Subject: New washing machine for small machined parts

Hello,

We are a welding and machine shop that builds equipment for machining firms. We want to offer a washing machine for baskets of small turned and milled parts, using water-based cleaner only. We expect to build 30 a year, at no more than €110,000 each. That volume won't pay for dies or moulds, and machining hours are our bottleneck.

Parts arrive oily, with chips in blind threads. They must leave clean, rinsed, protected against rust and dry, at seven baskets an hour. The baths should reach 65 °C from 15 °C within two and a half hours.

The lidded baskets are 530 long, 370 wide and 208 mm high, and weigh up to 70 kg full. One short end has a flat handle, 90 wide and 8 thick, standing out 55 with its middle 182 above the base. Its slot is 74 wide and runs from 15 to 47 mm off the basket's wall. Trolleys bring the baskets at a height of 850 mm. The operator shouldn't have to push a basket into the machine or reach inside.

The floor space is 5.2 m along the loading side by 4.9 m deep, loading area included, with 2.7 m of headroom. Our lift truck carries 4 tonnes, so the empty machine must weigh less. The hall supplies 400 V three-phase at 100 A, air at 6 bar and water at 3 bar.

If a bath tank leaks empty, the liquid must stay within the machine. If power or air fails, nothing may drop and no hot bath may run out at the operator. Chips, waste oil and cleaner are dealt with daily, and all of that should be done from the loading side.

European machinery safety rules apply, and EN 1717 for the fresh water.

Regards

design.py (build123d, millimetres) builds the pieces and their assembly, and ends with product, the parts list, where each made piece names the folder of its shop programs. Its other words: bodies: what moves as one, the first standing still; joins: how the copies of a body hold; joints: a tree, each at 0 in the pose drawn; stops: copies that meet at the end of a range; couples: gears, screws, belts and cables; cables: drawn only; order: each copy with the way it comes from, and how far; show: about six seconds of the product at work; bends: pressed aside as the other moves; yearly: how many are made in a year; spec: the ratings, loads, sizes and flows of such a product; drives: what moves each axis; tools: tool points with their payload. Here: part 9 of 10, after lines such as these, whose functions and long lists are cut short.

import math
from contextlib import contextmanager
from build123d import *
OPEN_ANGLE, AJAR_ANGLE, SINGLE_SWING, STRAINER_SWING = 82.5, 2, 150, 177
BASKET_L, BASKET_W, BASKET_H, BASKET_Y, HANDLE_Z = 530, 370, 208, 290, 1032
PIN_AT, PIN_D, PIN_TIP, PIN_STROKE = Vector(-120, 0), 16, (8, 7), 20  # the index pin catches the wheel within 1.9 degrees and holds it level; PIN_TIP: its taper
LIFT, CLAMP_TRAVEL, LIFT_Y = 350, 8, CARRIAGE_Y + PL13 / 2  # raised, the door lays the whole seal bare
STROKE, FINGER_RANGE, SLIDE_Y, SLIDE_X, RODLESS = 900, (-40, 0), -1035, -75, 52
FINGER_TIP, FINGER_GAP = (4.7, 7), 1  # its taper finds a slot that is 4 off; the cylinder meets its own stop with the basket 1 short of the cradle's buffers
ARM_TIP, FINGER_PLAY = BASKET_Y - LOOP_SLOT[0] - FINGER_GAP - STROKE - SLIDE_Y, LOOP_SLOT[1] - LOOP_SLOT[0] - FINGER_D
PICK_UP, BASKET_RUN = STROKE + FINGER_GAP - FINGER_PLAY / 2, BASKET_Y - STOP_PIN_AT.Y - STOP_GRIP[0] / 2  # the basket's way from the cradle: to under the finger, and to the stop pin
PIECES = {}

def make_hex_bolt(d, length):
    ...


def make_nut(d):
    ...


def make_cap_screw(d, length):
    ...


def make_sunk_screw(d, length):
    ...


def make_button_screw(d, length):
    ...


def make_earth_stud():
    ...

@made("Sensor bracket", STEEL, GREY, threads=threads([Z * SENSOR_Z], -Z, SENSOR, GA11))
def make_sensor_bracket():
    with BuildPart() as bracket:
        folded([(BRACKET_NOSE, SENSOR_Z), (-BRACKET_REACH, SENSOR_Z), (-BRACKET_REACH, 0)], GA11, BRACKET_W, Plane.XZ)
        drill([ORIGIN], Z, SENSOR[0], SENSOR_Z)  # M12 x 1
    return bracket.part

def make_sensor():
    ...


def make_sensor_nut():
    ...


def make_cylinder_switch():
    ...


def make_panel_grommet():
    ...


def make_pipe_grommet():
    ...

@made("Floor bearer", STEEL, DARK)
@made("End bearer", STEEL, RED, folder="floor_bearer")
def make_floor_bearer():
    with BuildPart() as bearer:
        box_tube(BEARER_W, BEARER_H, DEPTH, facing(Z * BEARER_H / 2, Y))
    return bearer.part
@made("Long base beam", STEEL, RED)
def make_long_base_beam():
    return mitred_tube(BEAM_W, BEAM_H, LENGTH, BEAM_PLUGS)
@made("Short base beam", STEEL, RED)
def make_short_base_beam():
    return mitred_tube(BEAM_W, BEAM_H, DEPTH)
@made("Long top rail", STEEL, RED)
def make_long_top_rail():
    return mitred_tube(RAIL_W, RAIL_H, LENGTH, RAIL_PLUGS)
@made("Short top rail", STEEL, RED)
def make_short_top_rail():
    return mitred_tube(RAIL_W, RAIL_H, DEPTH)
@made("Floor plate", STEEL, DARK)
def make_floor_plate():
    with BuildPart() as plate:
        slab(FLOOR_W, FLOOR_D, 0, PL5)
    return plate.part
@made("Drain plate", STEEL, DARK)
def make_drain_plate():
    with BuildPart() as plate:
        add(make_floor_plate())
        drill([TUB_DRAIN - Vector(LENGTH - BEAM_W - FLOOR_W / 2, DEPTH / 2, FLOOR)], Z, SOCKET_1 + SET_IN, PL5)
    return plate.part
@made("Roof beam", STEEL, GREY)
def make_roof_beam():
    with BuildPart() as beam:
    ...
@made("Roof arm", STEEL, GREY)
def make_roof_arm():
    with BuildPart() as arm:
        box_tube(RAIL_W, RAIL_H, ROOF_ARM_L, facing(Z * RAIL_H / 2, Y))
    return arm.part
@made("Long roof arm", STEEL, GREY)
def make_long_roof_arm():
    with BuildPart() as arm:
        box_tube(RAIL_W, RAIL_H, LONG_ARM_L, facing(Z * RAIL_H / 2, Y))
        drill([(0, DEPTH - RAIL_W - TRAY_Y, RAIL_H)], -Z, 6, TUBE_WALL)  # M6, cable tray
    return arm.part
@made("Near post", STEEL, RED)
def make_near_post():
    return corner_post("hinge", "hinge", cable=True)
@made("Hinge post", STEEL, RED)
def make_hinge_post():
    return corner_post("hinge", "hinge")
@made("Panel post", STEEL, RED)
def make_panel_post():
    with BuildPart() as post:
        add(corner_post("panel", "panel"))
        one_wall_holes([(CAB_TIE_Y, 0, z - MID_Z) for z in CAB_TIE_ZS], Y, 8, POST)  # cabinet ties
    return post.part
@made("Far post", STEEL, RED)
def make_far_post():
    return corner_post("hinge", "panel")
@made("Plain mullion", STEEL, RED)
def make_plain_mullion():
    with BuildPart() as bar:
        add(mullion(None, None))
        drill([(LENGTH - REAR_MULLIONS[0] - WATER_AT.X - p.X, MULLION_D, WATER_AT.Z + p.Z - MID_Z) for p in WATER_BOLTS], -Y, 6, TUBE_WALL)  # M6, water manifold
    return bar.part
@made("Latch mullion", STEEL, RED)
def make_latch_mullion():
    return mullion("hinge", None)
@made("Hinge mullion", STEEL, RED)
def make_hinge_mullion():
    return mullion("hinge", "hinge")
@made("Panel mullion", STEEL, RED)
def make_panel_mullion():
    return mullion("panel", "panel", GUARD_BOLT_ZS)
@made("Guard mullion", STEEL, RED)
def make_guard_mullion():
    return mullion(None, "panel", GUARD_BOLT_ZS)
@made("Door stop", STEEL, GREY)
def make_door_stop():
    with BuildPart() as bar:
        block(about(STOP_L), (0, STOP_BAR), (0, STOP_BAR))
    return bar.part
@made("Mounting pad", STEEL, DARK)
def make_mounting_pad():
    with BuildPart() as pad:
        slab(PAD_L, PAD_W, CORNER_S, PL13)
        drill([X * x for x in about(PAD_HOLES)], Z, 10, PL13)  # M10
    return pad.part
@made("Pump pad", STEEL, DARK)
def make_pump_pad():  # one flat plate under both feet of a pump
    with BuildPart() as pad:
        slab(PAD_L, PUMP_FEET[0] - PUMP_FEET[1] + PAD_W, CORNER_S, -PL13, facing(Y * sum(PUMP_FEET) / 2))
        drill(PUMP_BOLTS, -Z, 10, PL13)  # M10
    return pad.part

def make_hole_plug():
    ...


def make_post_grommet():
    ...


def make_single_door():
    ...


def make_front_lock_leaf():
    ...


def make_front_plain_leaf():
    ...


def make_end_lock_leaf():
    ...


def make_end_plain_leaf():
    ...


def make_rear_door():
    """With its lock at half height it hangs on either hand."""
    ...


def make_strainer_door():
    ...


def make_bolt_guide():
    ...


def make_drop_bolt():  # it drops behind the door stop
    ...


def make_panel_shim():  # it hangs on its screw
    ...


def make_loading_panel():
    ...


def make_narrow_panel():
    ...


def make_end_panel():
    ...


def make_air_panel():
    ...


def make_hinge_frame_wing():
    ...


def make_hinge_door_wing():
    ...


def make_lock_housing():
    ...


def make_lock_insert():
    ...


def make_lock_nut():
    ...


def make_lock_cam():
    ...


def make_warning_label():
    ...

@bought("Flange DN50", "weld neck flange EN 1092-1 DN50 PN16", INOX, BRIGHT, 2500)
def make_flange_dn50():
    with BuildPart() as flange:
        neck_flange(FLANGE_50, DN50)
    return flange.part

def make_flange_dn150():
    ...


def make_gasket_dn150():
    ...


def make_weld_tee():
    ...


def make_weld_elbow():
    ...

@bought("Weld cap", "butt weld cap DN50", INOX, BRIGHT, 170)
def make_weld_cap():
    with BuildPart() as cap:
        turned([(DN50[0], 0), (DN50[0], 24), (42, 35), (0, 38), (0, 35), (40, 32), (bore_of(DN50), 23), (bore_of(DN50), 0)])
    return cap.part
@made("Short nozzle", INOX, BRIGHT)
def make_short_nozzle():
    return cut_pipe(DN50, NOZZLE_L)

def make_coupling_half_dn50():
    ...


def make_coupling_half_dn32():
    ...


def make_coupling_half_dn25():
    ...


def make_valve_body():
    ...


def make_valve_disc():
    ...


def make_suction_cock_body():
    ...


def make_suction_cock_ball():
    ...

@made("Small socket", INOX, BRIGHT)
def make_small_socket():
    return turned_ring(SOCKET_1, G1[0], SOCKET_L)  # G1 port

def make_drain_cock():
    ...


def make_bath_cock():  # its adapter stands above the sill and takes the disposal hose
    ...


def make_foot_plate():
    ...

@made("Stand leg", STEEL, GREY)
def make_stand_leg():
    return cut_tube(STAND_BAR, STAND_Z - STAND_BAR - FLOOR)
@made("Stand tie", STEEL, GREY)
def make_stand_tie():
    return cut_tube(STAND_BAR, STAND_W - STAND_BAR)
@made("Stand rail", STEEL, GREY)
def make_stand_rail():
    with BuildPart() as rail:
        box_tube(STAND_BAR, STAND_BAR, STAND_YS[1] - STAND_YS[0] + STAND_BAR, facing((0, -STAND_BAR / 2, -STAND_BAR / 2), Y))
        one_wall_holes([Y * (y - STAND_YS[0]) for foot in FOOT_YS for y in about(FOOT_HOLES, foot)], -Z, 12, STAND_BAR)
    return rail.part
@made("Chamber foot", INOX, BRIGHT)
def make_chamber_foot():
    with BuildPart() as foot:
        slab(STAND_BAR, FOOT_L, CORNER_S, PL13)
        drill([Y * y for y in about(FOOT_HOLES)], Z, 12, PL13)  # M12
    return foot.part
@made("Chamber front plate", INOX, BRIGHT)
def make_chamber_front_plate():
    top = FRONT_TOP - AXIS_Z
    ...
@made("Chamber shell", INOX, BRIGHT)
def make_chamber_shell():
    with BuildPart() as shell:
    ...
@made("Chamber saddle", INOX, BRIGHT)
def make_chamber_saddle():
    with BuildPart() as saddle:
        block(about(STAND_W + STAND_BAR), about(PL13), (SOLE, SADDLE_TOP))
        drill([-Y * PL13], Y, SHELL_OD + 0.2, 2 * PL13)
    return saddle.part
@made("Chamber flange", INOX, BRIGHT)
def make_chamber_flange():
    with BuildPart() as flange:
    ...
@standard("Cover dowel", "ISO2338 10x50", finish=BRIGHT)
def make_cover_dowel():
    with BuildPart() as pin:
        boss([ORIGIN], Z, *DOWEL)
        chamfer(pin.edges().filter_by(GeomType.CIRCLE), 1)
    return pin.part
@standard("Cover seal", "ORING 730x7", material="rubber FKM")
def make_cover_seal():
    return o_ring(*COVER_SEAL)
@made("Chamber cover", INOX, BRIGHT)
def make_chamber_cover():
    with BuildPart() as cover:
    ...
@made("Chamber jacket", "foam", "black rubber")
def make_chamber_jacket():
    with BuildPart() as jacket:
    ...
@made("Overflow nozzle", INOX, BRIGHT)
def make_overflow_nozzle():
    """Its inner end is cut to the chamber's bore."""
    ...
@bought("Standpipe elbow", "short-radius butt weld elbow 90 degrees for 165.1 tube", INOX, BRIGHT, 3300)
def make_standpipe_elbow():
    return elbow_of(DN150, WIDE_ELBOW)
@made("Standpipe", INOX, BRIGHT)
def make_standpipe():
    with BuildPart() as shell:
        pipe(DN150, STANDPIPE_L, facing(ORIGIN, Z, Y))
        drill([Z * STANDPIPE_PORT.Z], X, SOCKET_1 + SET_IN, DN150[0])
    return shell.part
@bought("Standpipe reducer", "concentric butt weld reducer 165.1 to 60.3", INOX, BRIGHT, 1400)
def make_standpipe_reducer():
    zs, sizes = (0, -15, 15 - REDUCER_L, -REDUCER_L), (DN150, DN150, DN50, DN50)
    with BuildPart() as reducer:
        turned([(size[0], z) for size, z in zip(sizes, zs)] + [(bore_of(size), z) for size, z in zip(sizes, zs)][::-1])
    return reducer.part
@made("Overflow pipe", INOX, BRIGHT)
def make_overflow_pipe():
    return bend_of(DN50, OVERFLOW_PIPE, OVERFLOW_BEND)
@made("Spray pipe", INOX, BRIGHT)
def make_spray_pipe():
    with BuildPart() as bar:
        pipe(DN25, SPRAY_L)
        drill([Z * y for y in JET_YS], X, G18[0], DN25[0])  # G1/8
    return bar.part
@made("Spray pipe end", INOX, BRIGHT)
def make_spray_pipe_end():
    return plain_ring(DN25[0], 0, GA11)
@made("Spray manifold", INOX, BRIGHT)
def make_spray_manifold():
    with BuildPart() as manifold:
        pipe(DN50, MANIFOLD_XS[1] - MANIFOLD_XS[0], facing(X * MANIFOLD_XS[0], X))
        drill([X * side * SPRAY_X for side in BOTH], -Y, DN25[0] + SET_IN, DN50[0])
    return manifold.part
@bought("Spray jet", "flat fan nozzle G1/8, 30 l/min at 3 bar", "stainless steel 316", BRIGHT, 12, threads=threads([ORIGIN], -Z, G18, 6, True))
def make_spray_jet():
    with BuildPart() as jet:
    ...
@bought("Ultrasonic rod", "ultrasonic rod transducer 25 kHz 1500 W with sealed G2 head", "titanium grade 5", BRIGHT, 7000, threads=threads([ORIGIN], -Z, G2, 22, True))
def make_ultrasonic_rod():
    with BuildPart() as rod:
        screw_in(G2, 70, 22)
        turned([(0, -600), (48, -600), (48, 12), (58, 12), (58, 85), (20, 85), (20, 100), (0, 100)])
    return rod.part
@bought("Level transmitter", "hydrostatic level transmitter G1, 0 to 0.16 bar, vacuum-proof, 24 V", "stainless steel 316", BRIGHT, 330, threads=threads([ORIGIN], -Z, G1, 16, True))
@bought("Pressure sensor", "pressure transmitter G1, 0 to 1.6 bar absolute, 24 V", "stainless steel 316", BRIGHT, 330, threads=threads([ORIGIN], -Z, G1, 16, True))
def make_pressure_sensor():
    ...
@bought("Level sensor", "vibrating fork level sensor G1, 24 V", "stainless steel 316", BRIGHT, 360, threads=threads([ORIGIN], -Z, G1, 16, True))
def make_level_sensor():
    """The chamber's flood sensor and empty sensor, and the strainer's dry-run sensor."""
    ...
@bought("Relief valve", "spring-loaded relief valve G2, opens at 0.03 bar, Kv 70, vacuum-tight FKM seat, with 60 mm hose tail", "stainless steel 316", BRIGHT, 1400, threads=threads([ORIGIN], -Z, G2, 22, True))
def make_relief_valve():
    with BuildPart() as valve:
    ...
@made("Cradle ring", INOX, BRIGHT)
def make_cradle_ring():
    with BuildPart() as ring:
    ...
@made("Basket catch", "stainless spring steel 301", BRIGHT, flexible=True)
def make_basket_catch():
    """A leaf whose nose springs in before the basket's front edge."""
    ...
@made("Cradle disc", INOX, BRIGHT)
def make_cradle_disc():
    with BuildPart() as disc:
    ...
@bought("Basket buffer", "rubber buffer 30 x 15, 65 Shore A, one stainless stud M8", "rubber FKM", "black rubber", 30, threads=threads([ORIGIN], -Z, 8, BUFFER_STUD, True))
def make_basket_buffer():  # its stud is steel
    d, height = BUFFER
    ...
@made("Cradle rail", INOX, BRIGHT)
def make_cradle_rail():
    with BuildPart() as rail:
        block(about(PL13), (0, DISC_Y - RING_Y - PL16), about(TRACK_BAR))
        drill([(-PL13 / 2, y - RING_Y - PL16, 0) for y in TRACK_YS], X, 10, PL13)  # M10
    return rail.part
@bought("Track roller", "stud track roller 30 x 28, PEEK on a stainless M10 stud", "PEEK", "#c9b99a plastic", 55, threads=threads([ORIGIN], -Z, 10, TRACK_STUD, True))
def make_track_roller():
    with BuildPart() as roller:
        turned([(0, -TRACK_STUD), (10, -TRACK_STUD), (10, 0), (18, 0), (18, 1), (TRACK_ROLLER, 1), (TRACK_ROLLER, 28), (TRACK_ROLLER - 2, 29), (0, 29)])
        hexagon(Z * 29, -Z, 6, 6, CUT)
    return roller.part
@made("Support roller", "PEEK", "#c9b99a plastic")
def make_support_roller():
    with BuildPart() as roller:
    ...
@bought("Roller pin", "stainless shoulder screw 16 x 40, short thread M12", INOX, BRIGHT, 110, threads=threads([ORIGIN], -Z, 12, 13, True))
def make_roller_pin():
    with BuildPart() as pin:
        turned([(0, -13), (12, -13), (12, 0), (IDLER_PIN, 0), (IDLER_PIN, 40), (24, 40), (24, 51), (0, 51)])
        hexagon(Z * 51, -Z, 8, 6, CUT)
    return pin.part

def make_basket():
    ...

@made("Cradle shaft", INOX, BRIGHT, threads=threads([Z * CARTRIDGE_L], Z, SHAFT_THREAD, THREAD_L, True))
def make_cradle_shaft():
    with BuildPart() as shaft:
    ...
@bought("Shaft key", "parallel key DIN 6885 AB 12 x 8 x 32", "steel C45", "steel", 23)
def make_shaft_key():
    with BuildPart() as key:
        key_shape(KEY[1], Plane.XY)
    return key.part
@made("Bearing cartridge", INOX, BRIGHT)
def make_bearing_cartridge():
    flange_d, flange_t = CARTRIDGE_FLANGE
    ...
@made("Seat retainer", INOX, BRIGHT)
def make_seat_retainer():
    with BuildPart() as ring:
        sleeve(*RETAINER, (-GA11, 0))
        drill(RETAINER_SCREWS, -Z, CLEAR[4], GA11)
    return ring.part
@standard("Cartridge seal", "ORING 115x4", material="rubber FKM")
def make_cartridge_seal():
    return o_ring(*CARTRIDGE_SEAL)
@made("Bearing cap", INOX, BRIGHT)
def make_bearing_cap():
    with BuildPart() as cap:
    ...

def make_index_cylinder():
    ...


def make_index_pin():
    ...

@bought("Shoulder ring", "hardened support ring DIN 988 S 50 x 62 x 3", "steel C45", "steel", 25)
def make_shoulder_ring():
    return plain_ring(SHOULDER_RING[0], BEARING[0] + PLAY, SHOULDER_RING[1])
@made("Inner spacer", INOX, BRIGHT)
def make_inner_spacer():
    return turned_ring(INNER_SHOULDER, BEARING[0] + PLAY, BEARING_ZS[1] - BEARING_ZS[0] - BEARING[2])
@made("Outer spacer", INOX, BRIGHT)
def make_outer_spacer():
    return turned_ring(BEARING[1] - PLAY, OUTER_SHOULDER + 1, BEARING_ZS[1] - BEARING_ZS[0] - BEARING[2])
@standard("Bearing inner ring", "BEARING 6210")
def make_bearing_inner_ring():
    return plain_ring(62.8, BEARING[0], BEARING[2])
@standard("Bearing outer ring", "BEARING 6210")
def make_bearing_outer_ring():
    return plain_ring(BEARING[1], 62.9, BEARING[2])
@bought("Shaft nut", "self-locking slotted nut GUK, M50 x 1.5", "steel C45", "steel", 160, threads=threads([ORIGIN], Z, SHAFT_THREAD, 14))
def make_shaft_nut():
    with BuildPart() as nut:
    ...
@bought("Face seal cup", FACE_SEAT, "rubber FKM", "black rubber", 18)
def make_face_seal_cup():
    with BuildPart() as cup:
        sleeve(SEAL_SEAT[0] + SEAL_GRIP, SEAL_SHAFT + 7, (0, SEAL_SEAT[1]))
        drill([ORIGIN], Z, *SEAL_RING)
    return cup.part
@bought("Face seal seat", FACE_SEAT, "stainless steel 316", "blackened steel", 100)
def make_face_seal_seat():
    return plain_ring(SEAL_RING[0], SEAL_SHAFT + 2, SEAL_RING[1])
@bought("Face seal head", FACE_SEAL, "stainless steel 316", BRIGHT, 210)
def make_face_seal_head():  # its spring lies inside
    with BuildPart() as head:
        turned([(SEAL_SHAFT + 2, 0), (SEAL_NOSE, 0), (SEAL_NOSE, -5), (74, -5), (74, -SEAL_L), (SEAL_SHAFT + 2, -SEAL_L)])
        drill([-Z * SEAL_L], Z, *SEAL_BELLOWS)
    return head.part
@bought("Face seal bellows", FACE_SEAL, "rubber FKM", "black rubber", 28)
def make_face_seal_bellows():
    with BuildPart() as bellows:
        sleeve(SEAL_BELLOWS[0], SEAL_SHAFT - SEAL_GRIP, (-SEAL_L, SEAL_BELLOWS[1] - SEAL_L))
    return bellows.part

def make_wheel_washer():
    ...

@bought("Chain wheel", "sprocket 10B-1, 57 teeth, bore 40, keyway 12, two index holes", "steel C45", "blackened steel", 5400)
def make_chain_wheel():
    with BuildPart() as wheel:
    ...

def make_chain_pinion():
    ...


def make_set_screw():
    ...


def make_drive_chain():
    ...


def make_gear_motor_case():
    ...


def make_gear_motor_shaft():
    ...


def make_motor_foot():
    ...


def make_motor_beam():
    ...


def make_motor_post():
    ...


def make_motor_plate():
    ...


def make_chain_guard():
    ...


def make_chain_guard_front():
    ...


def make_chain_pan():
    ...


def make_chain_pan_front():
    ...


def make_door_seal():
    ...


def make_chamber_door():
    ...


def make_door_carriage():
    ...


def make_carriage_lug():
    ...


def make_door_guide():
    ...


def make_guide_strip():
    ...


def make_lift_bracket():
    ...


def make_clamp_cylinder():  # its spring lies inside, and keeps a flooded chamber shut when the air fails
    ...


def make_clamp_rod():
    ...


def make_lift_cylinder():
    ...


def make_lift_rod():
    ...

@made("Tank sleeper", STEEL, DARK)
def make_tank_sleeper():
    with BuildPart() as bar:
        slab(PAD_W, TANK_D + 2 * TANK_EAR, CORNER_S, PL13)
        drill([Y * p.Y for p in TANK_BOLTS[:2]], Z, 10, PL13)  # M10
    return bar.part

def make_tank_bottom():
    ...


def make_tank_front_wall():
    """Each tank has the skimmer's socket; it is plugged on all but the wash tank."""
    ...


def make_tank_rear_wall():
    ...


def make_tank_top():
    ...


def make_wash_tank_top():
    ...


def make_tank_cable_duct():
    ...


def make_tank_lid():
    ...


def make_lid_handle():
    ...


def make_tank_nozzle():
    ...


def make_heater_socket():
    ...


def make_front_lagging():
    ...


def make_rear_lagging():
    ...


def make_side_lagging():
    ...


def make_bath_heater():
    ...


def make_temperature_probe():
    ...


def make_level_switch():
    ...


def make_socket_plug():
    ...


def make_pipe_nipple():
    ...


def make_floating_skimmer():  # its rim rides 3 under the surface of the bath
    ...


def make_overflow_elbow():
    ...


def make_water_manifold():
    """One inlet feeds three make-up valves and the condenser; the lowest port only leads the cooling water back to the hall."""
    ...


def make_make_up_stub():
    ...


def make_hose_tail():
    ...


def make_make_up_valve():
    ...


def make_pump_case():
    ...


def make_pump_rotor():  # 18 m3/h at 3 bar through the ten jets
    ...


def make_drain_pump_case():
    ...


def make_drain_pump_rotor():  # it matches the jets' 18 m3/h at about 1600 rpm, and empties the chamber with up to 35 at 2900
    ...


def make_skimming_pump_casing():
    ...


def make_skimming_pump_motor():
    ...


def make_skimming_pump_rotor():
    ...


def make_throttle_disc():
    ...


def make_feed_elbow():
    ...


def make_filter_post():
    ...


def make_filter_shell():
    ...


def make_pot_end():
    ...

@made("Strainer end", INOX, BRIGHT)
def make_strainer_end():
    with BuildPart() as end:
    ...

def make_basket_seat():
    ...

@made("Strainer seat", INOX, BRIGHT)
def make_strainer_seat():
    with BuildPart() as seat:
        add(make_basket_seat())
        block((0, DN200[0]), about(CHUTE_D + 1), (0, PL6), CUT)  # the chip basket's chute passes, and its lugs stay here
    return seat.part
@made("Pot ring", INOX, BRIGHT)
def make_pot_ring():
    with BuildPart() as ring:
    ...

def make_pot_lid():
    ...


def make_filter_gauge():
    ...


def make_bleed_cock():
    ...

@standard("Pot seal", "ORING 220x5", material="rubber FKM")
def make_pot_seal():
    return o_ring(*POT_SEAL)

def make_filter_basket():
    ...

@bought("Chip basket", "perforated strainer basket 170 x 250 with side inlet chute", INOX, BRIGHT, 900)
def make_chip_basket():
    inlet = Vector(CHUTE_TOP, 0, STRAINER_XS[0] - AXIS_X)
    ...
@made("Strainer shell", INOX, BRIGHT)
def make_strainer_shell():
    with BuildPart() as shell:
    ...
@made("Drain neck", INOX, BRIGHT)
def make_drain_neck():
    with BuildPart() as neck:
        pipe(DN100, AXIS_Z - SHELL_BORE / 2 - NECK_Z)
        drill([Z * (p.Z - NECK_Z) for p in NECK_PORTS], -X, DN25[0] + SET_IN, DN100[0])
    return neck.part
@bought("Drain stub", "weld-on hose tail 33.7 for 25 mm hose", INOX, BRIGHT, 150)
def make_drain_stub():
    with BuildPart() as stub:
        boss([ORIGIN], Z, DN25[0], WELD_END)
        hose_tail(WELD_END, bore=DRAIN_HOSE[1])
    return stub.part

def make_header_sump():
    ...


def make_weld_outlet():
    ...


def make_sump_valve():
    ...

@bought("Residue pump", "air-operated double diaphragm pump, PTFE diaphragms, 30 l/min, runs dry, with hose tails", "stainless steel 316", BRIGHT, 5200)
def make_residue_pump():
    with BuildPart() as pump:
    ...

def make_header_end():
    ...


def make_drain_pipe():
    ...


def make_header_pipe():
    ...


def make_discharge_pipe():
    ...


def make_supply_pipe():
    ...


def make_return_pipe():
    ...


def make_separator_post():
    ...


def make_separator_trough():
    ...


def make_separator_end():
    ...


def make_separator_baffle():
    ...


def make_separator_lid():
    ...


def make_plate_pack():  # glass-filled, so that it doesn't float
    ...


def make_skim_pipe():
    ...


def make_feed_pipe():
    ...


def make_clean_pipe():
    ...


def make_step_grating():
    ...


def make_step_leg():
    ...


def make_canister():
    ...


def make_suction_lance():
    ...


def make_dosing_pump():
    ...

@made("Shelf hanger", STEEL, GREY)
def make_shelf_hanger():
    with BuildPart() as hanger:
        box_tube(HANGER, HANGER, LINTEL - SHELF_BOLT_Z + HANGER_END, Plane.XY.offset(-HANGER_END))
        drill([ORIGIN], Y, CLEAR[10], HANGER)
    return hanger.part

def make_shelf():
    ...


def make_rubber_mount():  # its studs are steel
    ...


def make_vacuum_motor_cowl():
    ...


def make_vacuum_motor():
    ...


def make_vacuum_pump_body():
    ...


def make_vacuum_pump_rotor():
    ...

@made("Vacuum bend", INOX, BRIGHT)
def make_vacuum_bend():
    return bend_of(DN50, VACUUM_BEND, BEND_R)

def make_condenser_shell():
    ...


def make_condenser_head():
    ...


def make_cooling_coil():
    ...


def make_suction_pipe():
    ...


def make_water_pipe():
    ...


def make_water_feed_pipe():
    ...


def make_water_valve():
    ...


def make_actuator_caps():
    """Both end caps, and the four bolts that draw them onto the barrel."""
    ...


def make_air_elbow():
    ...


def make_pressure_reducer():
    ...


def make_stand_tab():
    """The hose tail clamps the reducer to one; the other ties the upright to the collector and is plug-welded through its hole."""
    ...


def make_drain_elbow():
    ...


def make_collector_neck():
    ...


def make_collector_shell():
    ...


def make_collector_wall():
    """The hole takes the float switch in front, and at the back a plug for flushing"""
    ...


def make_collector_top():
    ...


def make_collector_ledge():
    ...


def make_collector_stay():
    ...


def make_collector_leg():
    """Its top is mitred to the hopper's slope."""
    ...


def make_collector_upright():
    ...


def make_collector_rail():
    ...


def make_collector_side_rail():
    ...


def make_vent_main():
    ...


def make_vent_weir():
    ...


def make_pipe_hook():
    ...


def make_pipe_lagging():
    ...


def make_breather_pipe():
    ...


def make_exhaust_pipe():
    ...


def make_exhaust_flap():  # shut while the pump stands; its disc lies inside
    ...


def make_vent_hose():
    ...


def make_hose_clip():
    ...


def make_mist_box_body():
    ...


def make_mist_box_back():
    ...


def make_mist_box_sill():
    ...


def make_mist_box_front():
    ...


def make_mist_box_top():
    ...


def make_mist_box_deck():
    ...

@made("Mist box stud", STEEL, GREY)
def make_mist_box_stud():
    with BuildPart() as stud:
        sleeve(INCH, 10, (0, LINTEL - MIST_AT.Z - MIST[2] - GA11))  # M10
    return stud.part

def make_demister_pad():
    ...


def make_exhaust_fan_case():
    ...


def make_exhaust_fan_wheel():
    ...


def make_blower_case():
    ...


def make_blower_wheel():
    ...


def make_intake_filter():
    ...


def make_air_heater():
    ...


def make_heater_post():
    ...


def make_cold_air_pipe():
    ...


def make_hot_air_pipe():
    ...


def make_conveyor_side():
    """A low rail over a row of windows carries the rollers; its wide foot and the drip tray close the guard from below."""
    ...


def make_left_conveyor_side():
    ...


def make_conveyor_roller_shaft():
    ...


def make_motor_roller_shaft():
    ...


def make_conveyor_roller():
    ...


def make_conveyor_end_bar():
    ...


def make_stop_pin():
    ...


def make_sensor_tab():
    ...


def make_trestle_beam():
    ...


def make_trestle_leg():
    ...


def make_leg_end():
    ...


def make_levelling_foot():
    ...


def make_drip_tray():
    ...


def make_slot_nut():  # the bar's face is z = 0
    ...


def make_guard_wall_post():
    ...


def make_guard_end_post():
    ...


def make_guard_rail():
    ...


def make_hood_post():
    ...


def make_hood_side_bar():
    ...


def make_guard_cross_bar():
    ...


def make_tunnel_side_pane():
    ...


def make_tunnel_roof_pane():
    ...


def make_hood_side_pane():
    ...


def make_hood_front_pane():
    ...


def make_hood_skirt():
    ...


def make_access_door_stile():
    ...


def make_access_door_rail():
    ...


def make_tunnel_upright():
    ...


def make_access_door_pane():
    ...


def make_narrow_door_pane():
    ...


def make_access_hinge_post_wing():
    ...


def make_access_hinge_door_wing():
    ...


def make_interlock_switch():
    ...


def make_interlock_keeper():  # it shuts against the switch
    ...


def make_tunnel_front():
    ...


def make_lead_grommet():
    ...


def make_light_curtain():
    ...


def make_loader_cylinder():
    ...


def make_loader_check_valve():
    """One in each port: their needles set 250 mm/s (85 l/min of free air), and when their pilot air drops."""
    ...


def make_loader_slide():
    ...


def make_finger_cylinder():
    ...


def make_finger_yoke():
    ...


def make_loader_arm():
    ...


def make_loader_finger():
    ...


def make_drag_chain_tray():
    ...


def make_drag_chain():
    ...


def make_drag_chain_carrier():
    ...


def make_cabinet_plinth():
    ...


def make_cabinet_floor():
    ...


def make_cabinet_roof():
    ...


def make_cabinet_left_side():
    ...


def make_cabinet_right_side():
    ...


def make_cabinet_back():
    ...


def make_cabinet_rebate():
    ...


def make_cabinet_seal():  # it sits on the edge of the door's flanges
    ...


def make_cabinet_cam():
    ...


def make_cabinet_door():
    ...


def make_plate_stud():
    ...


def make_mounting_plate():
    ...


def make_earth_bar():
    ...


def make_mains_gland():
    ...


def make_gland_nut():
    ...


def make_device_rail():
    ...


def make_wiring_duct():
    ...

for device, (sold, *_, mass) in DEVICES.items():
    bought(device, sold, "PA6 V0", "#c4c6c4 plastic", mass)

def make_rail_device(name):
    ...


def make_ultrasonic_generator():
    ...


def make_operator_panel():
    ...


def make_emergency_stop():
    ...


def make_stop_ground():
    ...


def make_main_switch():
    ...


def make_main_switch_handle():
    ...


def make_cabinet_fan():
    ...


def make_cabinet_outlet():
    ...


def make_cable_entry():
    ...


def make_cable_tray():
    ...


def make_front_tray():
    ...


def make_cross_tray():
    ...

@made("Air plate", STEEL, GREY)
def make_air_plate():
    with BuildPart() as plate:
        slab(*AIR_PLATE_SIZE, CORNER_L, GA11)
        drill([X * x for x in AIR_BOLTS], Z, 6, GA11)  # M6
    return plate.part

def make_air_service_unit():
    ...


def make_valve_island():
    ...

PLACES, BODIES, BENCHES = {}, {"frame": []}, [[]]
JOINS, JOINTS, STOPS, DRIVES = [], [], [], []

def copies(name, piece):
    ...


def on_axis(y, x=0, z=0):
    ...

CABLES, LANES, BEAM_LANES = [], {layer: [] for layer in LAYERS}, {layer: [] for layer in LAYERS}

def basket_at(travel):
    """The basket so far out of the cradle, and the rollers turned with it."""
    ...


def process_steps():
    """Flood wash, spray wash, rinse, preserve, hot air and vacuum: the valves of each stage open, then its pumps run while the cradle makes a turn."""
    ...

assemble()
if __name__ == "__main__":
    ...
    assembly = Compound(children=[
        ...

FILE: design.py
        *copies("Wheel washer", make_wheel_washer()),  # Wheel washer
        *copies("Motor foot", make_motor_foot()),  # Motor foot
        *copies("Motor beam", make_motor_beam()),  # Motor beam
        *copies("Motor post", make_motor_post()),  # Motor post
        *copies("Motor plate", make_motor_plate()),  # Motor plate
        *copies("Hex bolt M10x30", make_hex_bolt(10, 30)),  # Hex bolt M10x30
        *copies("Gear motor case", make_gear_motor_case()),  # Gear motor case
        *copies("Gear motor shaft", make_gear_motor_shaft()),  # Gear motor shaft
        *copies("Chain pinion", make_chain_pinion()),  # Chain pinion
        *copies("Set screw", make_set_screw()),  # Set screw
        *copies("Nut M8", make_nut(8)),  # Nut M8
        *copies("Drive chain", make_drive_chain()),  # Drive chain
        *copies("Chain guard", make_chain_guard()),  # Chain guard
        *copies("Sensor nut", make_sensor_nut()),  # Sensor nut
        *copies("Chain guard front", make_chain_guard_front()),  # Chain guard front
        *copies("Chain pan", make_chain_pan()),  # Chain pan
        *copies("Chain pan front", make_chain_pan_front()),  # Chain pan front
        *copies("Hex bolt M6x20", make_hex_bolt(6, 20)),  # Hex bolt M6x20
        *copies("Nut M6", make_nut(6)),  # Nut M6
        *copies("Index cylinder", make_index_cylinder()),  # Index cylinder
        *copies("Index pin", make_index_pin()),  # Index pin
        *copies("Basket", make_basket()),  # Basket
        *copies("Door seal", make_door_seal()),  # Door seal
        *copies("Door carriage", make_door_carriage()),  # Door carriage
        *copies("Carriage lug", make_carriage_lug()),  # Carriage lug
        *copies("Clamp cylinder", make_clamp_cylinder()),  # Clamp cylinder
        *copies("Clamp rod", make_clamp_rod()),  # Clamp rod
        *copies("Cap screw M6x60", make_cap_screw(6, 60)),  # Cap screw M6x60
        *copies("Chamber door", make_chamber_door()),  # Chamber door
        *copies("Cylinder switch", make_cylinder_switch()),  # Cylinder switch
        *copies("Door guide", make_door_guide()),  # Door guide
        *copies("Guide strip", make_guide_strip()),  # Guide strip
        *copies("Cap screw M10x90", make_cap_screw(10, 90)),  # Cap screw M10x90
        *copies("Lift bracket", make_lift_bracket()),  # Lift bracket
        *copies("Lift cylinder", make_lift_cylinder()),  # Lift cylinder
        *copies("Lift rod", make_lift_rod()),  # Lift rod
        *copies("Cap screw M8x35", make_cap_screw(8, 35)),  # Cap screw M8x35
        *copies("Mist box body", make_mist_box_body()),  # Mist box body
        *copies("Mist box front", make_mist_box_front()),  # Mist box front
        *copies("Tank nozzle", make_tank_nozzle()),  # Tank nozzle
        *copies("Make-up stub", make_make_up_stub()),  # Make-up stub
        *copies("Mist box sill", make_mist_box_sill()),  # Mist box sill
        *copies("Mist box deck", make_mist_box_deck()),  # Mist box deck
        *copies("Mist box top", make_mist_box_top()),  # Mist box top
        *copies("Demister pad", make_demister_pad()),  # Demister pad
        *copies("Mist box back", make_mist_box_back()),  # Mist box back
        *copies("Tank bottom", make_tank_bottom()),  # Tank bottom
        *copies("Tank rear wall", make_tank_rear_wall()),  # Tank rear wall
        *copies("Wash tank top", make_wash_tank_top()),  # Wash tank top
        *copies("Suction cock body", make_suction_cock_body()),  # Suction cock body
        *copies("Suction cock ball", make_suction_cock_ball()),  # Suction cock ball
        *copies("Overflow elbow", make_overflow_elbow()),  # Overflow elbow
        *copies("Heater socket", make_heater_socket()),  # Heater socket
        *copies("Tank cable duct", make_tank_cable_duct()),  # Tank cable duct
        *copies("Rear lagging", make_rear_lagging()),  # Rear lagging
        *copies("Side lagging", make_side_lagging()),  # Side lagging
        *copies("Bath heater", make_bath_heater()),  # Bath heater
        *copies("Temperature probe", make_temperature_probe()),  # Temperature probe
        *copies("Level switch", make_level_switch()),  # Level switch
        *copies("Bath cock", make_bath_cock()),  # Bath cock
        *copies("Pipe nipple", make_pipe_nipple()),  # Pipe nipple
        *copies("Floating skimmer", make_floating_skimmer()),  # Floating skimmer
        *copies("Pipe grommet", make_pipe_grommet()),  # Pipe grommet
        *copies("Tank lid", make_tank_lid()),  # Tank lid
        *copies("Lid handle", make_lid_handle()),  # Lid handle
        *copies("Hex bolt M10x16", make_hex_bolt(10, 16)),  # Hex bolt M10x16
        *copies("Tank front wall", make_tank_front_wall()),  # Tank front wall
        *copies("Tank top", make_tank_top()),  # Tank top
        *copies("Front lagging", make_front_lagging()),  # Front lagging
        *copies("Pump case", make_pump_case()),  # Pump case
        *copies("Pump rotor", make_pump_rotor()),  # Pump rotor
        *copies("Coupling half DN50", make_coupling_half_dn50()),  # Coupling half DN50
        *copies("Foot plate", make_foot_plate()),  # Foot plate
        *copies("Filter post", make_filter_post()),  # Filter post
        *copies("Pot end", make_pot_end()),  # Pot end
        *copies("Filter shell", make_filter_shell()),  # Filter shell
        *copies("Basket seat", make_basket_seat()),  # Basket seat
        *copies("Discharge pipe", make_discharge_pipe()),  # Discharge pipe
        *copies("Filter basket", make_filter_basket()),  # Filter basket
        *copies("Pot lid", make_pot_lid()),  # Pot lid
        *copies("Filter gauge", make_filter_gauge()),  # Filter gauge
        *copies("Bleed cock", make_bleed_cock()),  # Bleed cock
        *copies("Drain cock", make_drain_cock()),  # Drain cock
        *copies("Weld tee", make_weld_tee()),  # Weld tee
        *copies("Header pipe", make_header_pipe()),  # Header pipe
        *copies("Header sump", make_header_sump()),  # Header sump
        *copies("Weld outlet", make_weld_outlet()),  # Weld outlet
        *copies("Weld elbow", make_weld_elbow()),  # Weld elbow
        *copies("Supply pipe", make_supply_pipe()),  # Supply pipe
        *copies("Valve body", make_valve_body()),  # Valve body
        *copies("Valve disc", make_valve_disc()),  # Valve disc
        *copies("Hex bolt M16x100", make_hex_bolt(16, 100)),  # Hex bolt M16x100
        *copies("Nut M16", make_nut(16)),  # Nut M16
        *copies("Sump valve", make_sump_valve()),  # Sump valve
        *copies("Drain pump case", make_drain_pump_case()),  # Drain pump case
        *copies("Drain pump rotor", make_drain_pump_rotor()),  # Drain pump rotor
        *copies("Drain pipe", make_drain_pipe()),  # Drain pipe
        *copies("Header end", make_header_end()),  # Header end
        *copies("Return pipe", make_return_pipe()),  # Return pipe
        *copies("Separator post", make_separator_post()),  # Separator post
        *copies("Separator trough", make_separator_trough()),  # Separator trough
        *copies("Separator end", make_separator_end()),  # Separator end
        *copies("Separator baffle", make_separator_baffle()),  # Separator baffle
        *copies("Clean pipe", make_clean_pipe()),  # Clean pipe
        *copies("Plate pack", make_plate_pack()),  # Plate pack
        *copies("Separator lid", make_separator_lid()),  # Separator lid
        *copies("Feed pipe", make_feed_pipe()),  # Feed pipe
        *copies("Skimming pump casing", make_skimming_pump_casing()),  # Skimming pump casing
        *copies("Skimming pump motor", make_skimming_pump_motor()),  # Skimming pump motor
        *copies("Skimming pump rotor", make_skimming_pump_rotor()),  # Skimming pump rotor
        *copies("Throttle disc", make_throttle_disc()),  # Throttle disc
        *copies("Feed elbow", make_feed_elbow()),  # Feed elbow
        *copies("Skim pipe", make_skim_pipe()),  # Skim pipe
        *copies("Coupling half DN25", make_coupling_half_dn25()),  # Coupling half DN25
        *copies("Dosing pump", make_dosing_pump()),  # Dosing pump
        *copies("Collector leg", make_collector_leg()),  # Collector leg
        *copies("Collector upright", make_collector_upright()),  # Collector upright
        *copies("Collector rail", make_collector_rail()),  # Collector rail
        *copies("Collector side rail", make_collector_side_rail()),  # Collector side rail
        *copies("Stand tab", make_stand_tab()),  # Stand tab
        *copies("Collector wall", make_collector_wall()),  # Collector wall
        *copies("Collector stay", make_collector_stay()),  # Collector stay
        *copies("Collector ledge", make_collector_ledge()),  # Collector ledge
        *copies("Drain elbow", make_drain_elbow()),  # Drain elbow
        *copies("Collector shell", make_collector_shell()),  # Collector shell
        *copies("Collector top", make_collector_top()),  # Collector top
        *copies("Collector neck", make_collector_neck()),  # Collector neck
        *copies("Flange DN150", make_flange_dn150()),  # Flange DN150
        *copies("Gasket DN150", make_gasket_dn150()),  # Gasket DN150
        *copies("Condenser shell", make_condenser_shell()),  # Condenser shell
        *copies("Condenser head", make_condenser_head()),  # Condenser head
        *copies("Cooling coil", make_cooling_coil()),  # Cooling coil
        *copies("Suction pipe", make_suction_pipe()),  # Suction pipe
        *copies("Water pipe", make_water_pipe()),  # Water pipe
        *copies("Water valve", make_water_valve()),  # Water valve
        *copies("Actuator caps", make_actuator_caps()),  # Actuator caps
        *copies("Air elbow", make_air_elbow()),  # Air elbow
        *copies("Water feed pipe", make_water_feed_pipe()),  # Water feed pipe
        *copies("Pressure reducer", make_pressure_reducer()),  # Pressure reducer
        *copies("Hex bolt M20x80", make_hex_bolt(20, 80)),  # Hex bolt M20x80
        *copies("Nut M20", make_nut(20)),  # Nut M20
        *copies("Blower case", make_blower_case()),  # Blower case
        *copies("Blower wheel", make_blower_wheel()),  # Blower wheel
        *copies("Cold air pipe", make_cold_air_pipe()),  # Cold air pipe
        *copies("Intake filter", make_intake_filter()),  # Intake filter
        *copies("Hot air pipe", make_hot_air_pipe()),  # Hot air pipe
        *copies("Heater post", make_heater_post()),  # Heater post
        *copies("Air heater", make_air_heater()),  # Air heater
        *copies("Cap screw M8x16", make_cap_screw(8, 16)),  # Cap screw M8x16
        *copies("Shelf", make_shelf()),  # Shelf
        *copies("Nut M10", make_nut(10)),  # Nut M10
        *copies("Vacuum motor cowl", make_vacuum_motor_cowl()),  # Vacuum motor cowl
        *copies("Vacuum pump body", make_vacuum_pump_body()),  # Vacuum pump body
        *copies("Vacuum motor", make_vacuum_motor()),  # Vacuum motor
        *copies("Vacuum pump rotor", make_vacuum_pump_rotor()),  # Vacuum pump rotor
        *copies("Rubber mount", make_rubber_mount()),  # Rubber mount
        *copies("Coupling half DN32", make_coupling_half_dn32()),  # Coupling half DN32
        *copies("Exhaust fan case", make_exhaust_fan_case()),  # Exhaust fan case
        *copies("Exhaust fan wheel", make_exhaust_fan_wheel()),  # Exhaust fan wheel
        *copies("Vent main", make_vent_main()),  # Vent main
        *copies("Vent weir", make_vent_weir()),  # Vent weir
        *copies("Pipe lagging", make_pipe_lagging()),  # Pipe lagging
        *copies("Pipe hook", make_pipe_hook()),  # Pipe hook
        *copies("Breather pipe", make_breather_pipe()),  # Breather pipe
        *copies("Exhaust pipe", make_exhaust_pipe()),  # Exhaust pipe
        *copies("Exhaust flap", make_exhaust_flap()),  # Exhaust flap
        *copies("Vent hose", make_vent_hose()),  # Vent hose
        *copies("Hose clip", make_hose_clip()),  # Hose clip
        *copies("Water manifold", make_water_manifold()),  # Water manifold
        *copies("Make-up valve", make_make_up_valve()),  # Make-up valve
        *copies("Hose tail", make_hose_tail()),  # Hose tail
        *copies("Socket plug", make_socket_plug()),  # Socket plug
        *copies("Leak sensor", make_sensor()),  # Leak sensor
        *copies("Valve island", make_valve_island()),  # Valve island
        *copies("Cable tray", make_cable_tray()),  # Cable tray
        *copies("Cross tray", make_cross_tray()),  # Cross tray
        *copies("Button screw M6x12", make_button_screw(6, 12)),  # Button screw M6x12
        *copies("Front tray", make_front_tray()),  # Front tray
        *copies("Loading panel", make_loading_panel()),  # Loading panel
        *copies("Narrow panel", make_narrow_panel()),  # Narrow panel
        *copies("End panel", make_end_panel()),  # End panel
        *copies("Air panel", make_air_panel()),  # Air panel
        *copies("Panel shim", make_panel_shim()),  # Panel shim
        *copies("Panel grommet", make_panel_grommet()),  # Panel grommet
        *copies("Air service unit", make_air_service_unit()),  # Air service unit
        *copies("Trestle beam", make_trestle_beam()),  # Trestle beam
        *copies("Trestle leg", make_trestle_leg()),  # Trestle leg
        *copies("Leg end", make_leg_end()),  # Leg end
        *copies("Left conveyor side", make_left_conveyor_side()),  # Left conveyor side
        *copies("Drip tray", make_drip_tray()),  # Drip tray
        *copies("Conveyor end bar", make_conveyor_end_bar()),  # Conveyor end bar
        *copies("Conveyor roller shaft", make_conveyor_roller_shaft()),  # Conveyor roller shaft
        *copies("Conveyor roller", make_conveyor_roller()),  # Conveyor roller
        *copies("Motor roller shaft", make_motor_roller_shaft()),  # Motor roller shaft
        *copies("Motor roller", make_conveyor_roller()),  # Motor roller
        *copies("Conveyor side", make_conveyor_side()),  # Conveyor side
        *copies("Sensor tab", make_sensor_tab()),  # Sensor tab
        *copies("Position sensor", make_sensor()),  # Position sensor
        *copies("Levelling foot", make_levelling_foot()),  # Levelling foot
        *copies("Stop pin", make_stop_pin()),  # Stop pin
        *copies("Guard rail", make_guard_rail()),  # Guard rail
        *copies("Hood post", make_hood_post()),  # Hood post
        *copies("Button screw M8x40", make_button_screw(8, 40)),  # Button screw M8x40
        *copies("Hood side bar", make_hood_side_bar()),  # Hood side bar
        *copies("Guard end post", make_guard_end_post()),  # Guard end post
        *copies("Slot nut", make_slot_nut()),  # Slot nut
        *copies("Tunnel side pane", make_tunnel_side_pane()),  # Tunnel side pane
        *copies("Hood side pane", make_hood_side_pane()),  # Hood side pane
        *copies("Guard wall post", make_guard_wall_post()),  # Guard wall post
        *copies("Guard cross bar", make_guard_cross_bar()),  # Guard cross bar
        *copies("Hood front pane", make_hood_front_pane()),  # Hood front pane
        *copies("Tunnel roof pane", make_tunnel_roof_pane()),  # Tunnel roof pane
        *copies("Button screw M8x55", make_button_screw(8, 55)),  # Button screw M8x55
        *copies("Tunnel front", make_tunnel_front()),  # Tunnel front
        *copies("Hood skirt", make_hood_skirt()),  # Hood skirt
        *copies("Access door pane", make_access_door_pane()),  # Access door pane
        *copies("Narrow door pane", make_narrow_door_pane()),  # Narrow door pane
        *copies("Tunnel upright", make_tunnel_upright()),  # Tunnel upright
        *copies("Access door rail", make_access_door_rail()),  # Access door rail
        *copies("Access door stile", make_access_door_stile()),  # Access door stile
        *copies("Access hinge post wing", make_access_hinge_post_wing()),  # Access hinge post wing
        *copies("Access hinge door wing", make_access_hinge_door_wing()),  # Access hinge door wing
        *copies("Interlock switch", make_interlock_switch()),  # Interlock switch
        *copies("Interlock keeper", make_interlock_keeper()),  # Interlock keeper
        *copies("Lead grommet", make_lead_grommet()),  # Lead grommet

        *copies("Stop ground", make_stop_ground()),  # Stop ground
        *copies("Emergency stop", make_emergency_stop()),  # Emergency stop
        *copies("Lock nut", make_lock_nut()),  # Lock nut
        *copies("Light curtain", make_light_curtain()),  # Light curtain
        *copies("Loader cylinder", make_loader_cylinder()),  # Loader cylinder
        *copies("Loader slide", make_loader_slide()),  # Loader slide
        *copies("Loader check valve", make_loader_check_valve()),  # Loader check valve
        *copies("Finger cylinder", make_finger_cylinder()),  # Finger cylinder
        *copies("Finger yoke", make_finger_yoke()),  # Finger yoke
        *copies("Drag chain carrier", make_drag_chain_carrier()),  # Drag chain carrier
        *copies("Drag chain tray", make_drag_chain_tray()),  # Drag chain tray
        *copies("Drag chain", make_drag_chain()),  # Drag chain
        *copies("Cap screw M4x10", make_cap_screw(4, 10)),  # Cap screw M4x10
        *copies("Cap screw M8x12", make_cap_screw(8, 12)),  # Cap screw M8x12
        *copies("Loader arm", make_loader_arm()),  # Loader arm
        *copies("Loader finger", make_loader_finger()),  # Loader finger
        *copies("Cap screw M8x25", make_cap_screw(8, 25)),  # Cap screw M8x25
        *copies("Cap screw M8x14", make_cap_screw(8, 14)),  # Cap screw M8x14
        *copies("Cabinet plinth", make_cabinet_plinth()),  # Cabinet plinth
        *copies("Cabinet floor", make_cabinet_floor()),  # Cabinet floor
        *copies("Cabinet left side", make_cabinet_left_side()),  # Cabinet left side
        *copies("Cabinet right side", make_cabinet_right_side()),  # Cabinet right side
        *copies("Cabinet rebate", make_cabinet_rebate()),  # Cabinet rebate
        *copies("Cabinet roof", make_cabinet_roof()),  # Cabinet roof
        *copies("Cabinet back", make_cabinet_back()),  # Cabinet back
        *copies("Plate stud", make_plate_stud()),  # Plate stud
        *copies("Earth stud", make_earth_stud()),  # Earth stud
        *copies("Mounting plate", make_mounting_plate()),  # Mounting plate
        *copies("Device rail", make_device_rail()),  # Device rail
        *copies("Wiring duct", make_wiring_duct()),  # Wiring duct
        *copies("Ultrasonic generator", make_ultrasonic_generator()),  # Ultrasonic generator
        *copies("Earth bar", make_earth_bar()),  # Earth bar
        *copies("Cabinet fan", make_cabinet_fan()),  # Cabinet fan
        *copies("Cabinet outlet", make_cabinet_outlet()),  # Cabinet outlet
        *copies("Cable entry", make_cable_entry()),  # Cable entry
        *copies("Mains gland", make_mains_gland()),  # Mains gland
        *copies("Gland nut", make_gland_nut()),  # Gland nut
        *copies("Terminal row", make_rail_device("Terminal row")),  # Terminal row
        *copies("Mains terminals", make_rail_device("Mains terminals")),  # Mains terminals
        *copies("Breaker", make_rail_device("Breaker")),  # Breaker
        *copies("Contactor", make_rail_device("Contactor")),  # Contactor
        *copies("Small breaker", make_rail_device("Small breaker")),  # Small breaker
        *copies("Inverter", make_rail_device("Inverter")),  # Inverter
        *copies("DC breaker", make_rail_device("DC breaker")),  # DC breaker
        *copies("Power supply", make_rail_device("Power supply")),  # Power supply
        *copies("Controller", make_rail_device("Controller")),  # Controller
        *copies("Safety relay", make_rail_device("Safety relay")),  # Safety relay
        *copies("Motor starter", make_rail_device("Motor starter")),  # Motor starter
        *copies("Cabinet door", make_cabinet_door()),  # Cabinet door
        *copies("Hinge frame wing", make_hinge_frame_wing()),  # Hinge frame wing
        *copies("Hinge door wing", make_hinge_door_wing()),  # Hinge door wing
        *copies("Sunk screw M6x10", make_sunk_screw(6, 10)),  # Sunk screw M6x10
        *copies("Lock housing", make_lock_housing()),  # Lock housing
        *copies("Lock insert", make_lock_insert()),  # Lock insert
        *copies("Cabinet cam", make_cabinet_cam()),  # Cabinet cam
        *copies("Cabinet seal", make_cabinet_seal()),  # Cabinet seal
        *copies("Operator panel", make_operator_panel()),  # Operator panel
        *copies("Main switch", make_main_switch()),  # Main switch
        *copies("Main switch handle", make_main_switch_handle()),  # Main switch handle
        *copies("Canister", make_canister()),  # Canister
        *copies("Suction lance", make_suction_lance()),  # Suction lance
        *copies("Step grating", make_step_grating()),  # Step grating
        *copies("Step leg", make_step_leg()),  # Step leg
        *copies("Front plain leaf", make_front_plain_leaf()),  # Front plain leaf
        *copies("Bolt guide", make_bolt_guide()),  # Bolt guide
        *copies("Drop bolt", make_drop_bolt()),  # Drop bolt
        *copies("Front lock leaf", make_front_lock_leaf()),  # Front lock leaf
        *copies("Lock cam", make_lock_cam()),  # Lock cam
        *copies("End plain leaf", make_end_plain_leaf()),  # End plain leaf
        *copies("End lock leaf", make_end_lock_leaf()),  # End lock leaf
        *copies("Warning label", make_warning_label()),  # Warning label
        *copies("Rear door", make_rear_door()),  # Rear door
        *copies("Strainer door", make_strainer_door()),  # Strainer door
        *copies("Door sensor", make_sensor()),  # Door sensor
        *copies("Single door", make_single_door()),  # Single door
        *copies("Hole plug", make_hole_plug()),  # Hole plug
        *copies("Post grommet", make_post_grommet()),  # Post grommet
    ])

product = {
    "name": "single-chamber aqueous parts washer",
    "yearly": 30,

    "pieces": PIECES,
    "bodies": BODIES,
    "joins": JOINS,
    "joints": JOINTS,
    "stops": STOPS,
    "couples": [{"follows": "cradle motor", "drive": "cradle", "between": ["Chain pinion-1", "Chain wheel-1"], "belt": "Drive chain-1"},
                *[{"follows": f"support roller {k}", "drive": "cradle", "between": [f"Support roller-{k}", "Cradle ring-1"], "friction": True} for k in (1, 2)]],
    "bends": [["Basket catch-1", "Basket-1"]],
    "drives": DRIVES,
    # Supplies. Hall mains 3 x 400 V + N + PE, 100 A (5G35), through the roof gland to the mains terminals and the main switch.
    #   24 V DC 20 A from the rail power supply. Air 6 bar at the G1/2 service unit on the right end. Water 3 bar from the hall, through the BA backflow preventer that comes with the machine; about 2 bar reach the G3/4 manifold.
    #   The 24 V leave only through the DC breaker: 6 A for the rollers, and 2 A each for controller, safety circuit, valve island, solenoid valves and three groups of sensors.
    # Earth: mains terminals, earth bar with a screw for each conductor, studs on the cabinet's side and door, 16 mm2 to the stud of frame and tub, 6 mm2 to the chamber and each tank.
    # Motors, each behind a starter: wash, rinse, preserve and vacuum pumps 3 kW 6 A (4G1.5); drain pump 1.5 kW 3.2 A, through its inverter (4G1.5, screened);
    #   blower 2.2 kW 4.6 A and skimming pump 0.12 kW 0.6 A (4G1). Cradle motor 0.37 kW 1.1 A and its brake on the other inverter (7G1, screened).
    # Heaters, each behind a C16 breaker, a contactor and its own thermal cut-out: six bath heaters 9.2 kW 13 A, air heater 9 kW 13 A (4G2.5).
    #   The controller sheds heaters to keep the demand under 65 kW.
    # 230 V: four ultrasonic generators 1.5 kW, spread over the phases of a C16 breaker and a contactor (screened lead to each rod);
    #   on the C6 breaker the cabinet fan 40 W (3G0.75), and, each by its contactor, exhaust fan 90 W and dosing pump 20 W (3G1).
    # 24 V inputs (3 or 4 x 0.34): a Pt100 probe, a low and a full level switch in each tank; flood, empty and pressure sensors in the chamber; the strainer's
    #   dry-run sensor; level transmitters in strainer and standpipe; open and shut from each butterfly valve; the cradle's index sensor and index pin;
    #   the conveyor's two basket sensors; the catch tub's leak sensor; the access door's interlock with its magnet (8 x 0.25);
    #   the collector's float switch; the suction lance's low-level contact; reed switches at both ends of door lift, loader and finger, and one on a door clamp.
    # 24 V outputs: three make-up valves 8 W and the air dump valve (3 x 0.75); five motor rollers 20 W on one supply and bus cable (2 x 1.5 + 2 x 0.34);
    #   the valve island (37 x 0.25), whose 4, 6 and 8 mm tubes feed the eleven butterfly valves, the two sump valves, the water valve, the residue pump, the index pin,
    #   door lift and its rod lock, door clamps, the loader and its check valves and, through the drag chain, the finger.
    # A bath pump starts only with the vent valve open. The drain pump's speed follows the level: 680 while spraying, 1000 in the standpipe while flooding.
    #   The flood sensor and the strainer's transmitter each stop an overfill: they drop the bath pumps and shut the supply valves and the vent valve.
    #   The clamps let go only while the empty sensor is dry. At the end of a bath the dry-run sensor stops the drain pump
    #   and starts the residue pump. The loader moves only with the index pin home. The leak sensor stops all pumps and the blower, and shuts the make-up valves.
    # The two emergency stops, the access door's interlock and the sensors of the single door, the strainer door and the front pair work one safety relay, which drops the contactors, the inverter's enable,
    #   the rollers and the air dump valve. The light curtain works the other, which cuts only the island's zone for loader, finger, door lift and clamps,
    #   so that washing goes on while a basket passes. The other service doors are fixed guards, opened by key.
    #   Without air the process valves spring shut, the door lift locks its rod, the finger locks only at its end, the loader is blocked, and springs keep the door clamped.
    "cables": CABLES,
    "tools": [{"on": "Cradle disc-1", "at": on_axis(BASKET_Y + BASKET_L / 2, 0, -40), "payload_kg": 70}],
    "order": BENCHES[0],
    "show": [{"move": {"single door": -OPEN_ANGLE, "door clamp": CLAMP_TRAVEL, "index pin": PIN_STROKE}, "seconds": 0.5},
             {"move": {"single door lock": -90, "door lift": LIFT}, "seconds": 0.3},
             {"move": {"loader": STROKE}, "seconds": 0.3},
             {"move": {"finger": FINGER_RANGE[0]}, "seconds": 0.1},
             {"move": {"loader": STROKE + FINGER_GAP - FINGER_PLAY}, "seconds": 0.1},
             {"move": {"loader": 0, **basket_at(STROKE + FINGER_GAP - FINGER_PLAY)}, "seconds": 0.5},
             {"move": {"finger": 0}, "seconds": 0.1},
             {"move": basket_at(BASKET_RUN), "seconds": 0.6},
             {"move": basket_at(PICK_UP), "seconds": 0.6},
             {"move": {"finger": FINGER_RANGE[0]}, "seconds": 0.1},
             {"move": {"loader": FINGER_PLAY / 2}, "seconds": 0.1},
             {"move": {"loader": STROKE, **basket_at(FINGER_GAP)}, "seconds": 0.5},
             {"move": {"finger": 0}, "seconds": 0.1},
             {"move": {"loader": 0}, "seconds": 0.3},
             {"move": {"door lift": 0}, "seconds": 0.3},
             {"move": {"door clamp": 0, "index pin": 0}, "seconds": 0.1},
             *process_steps()],
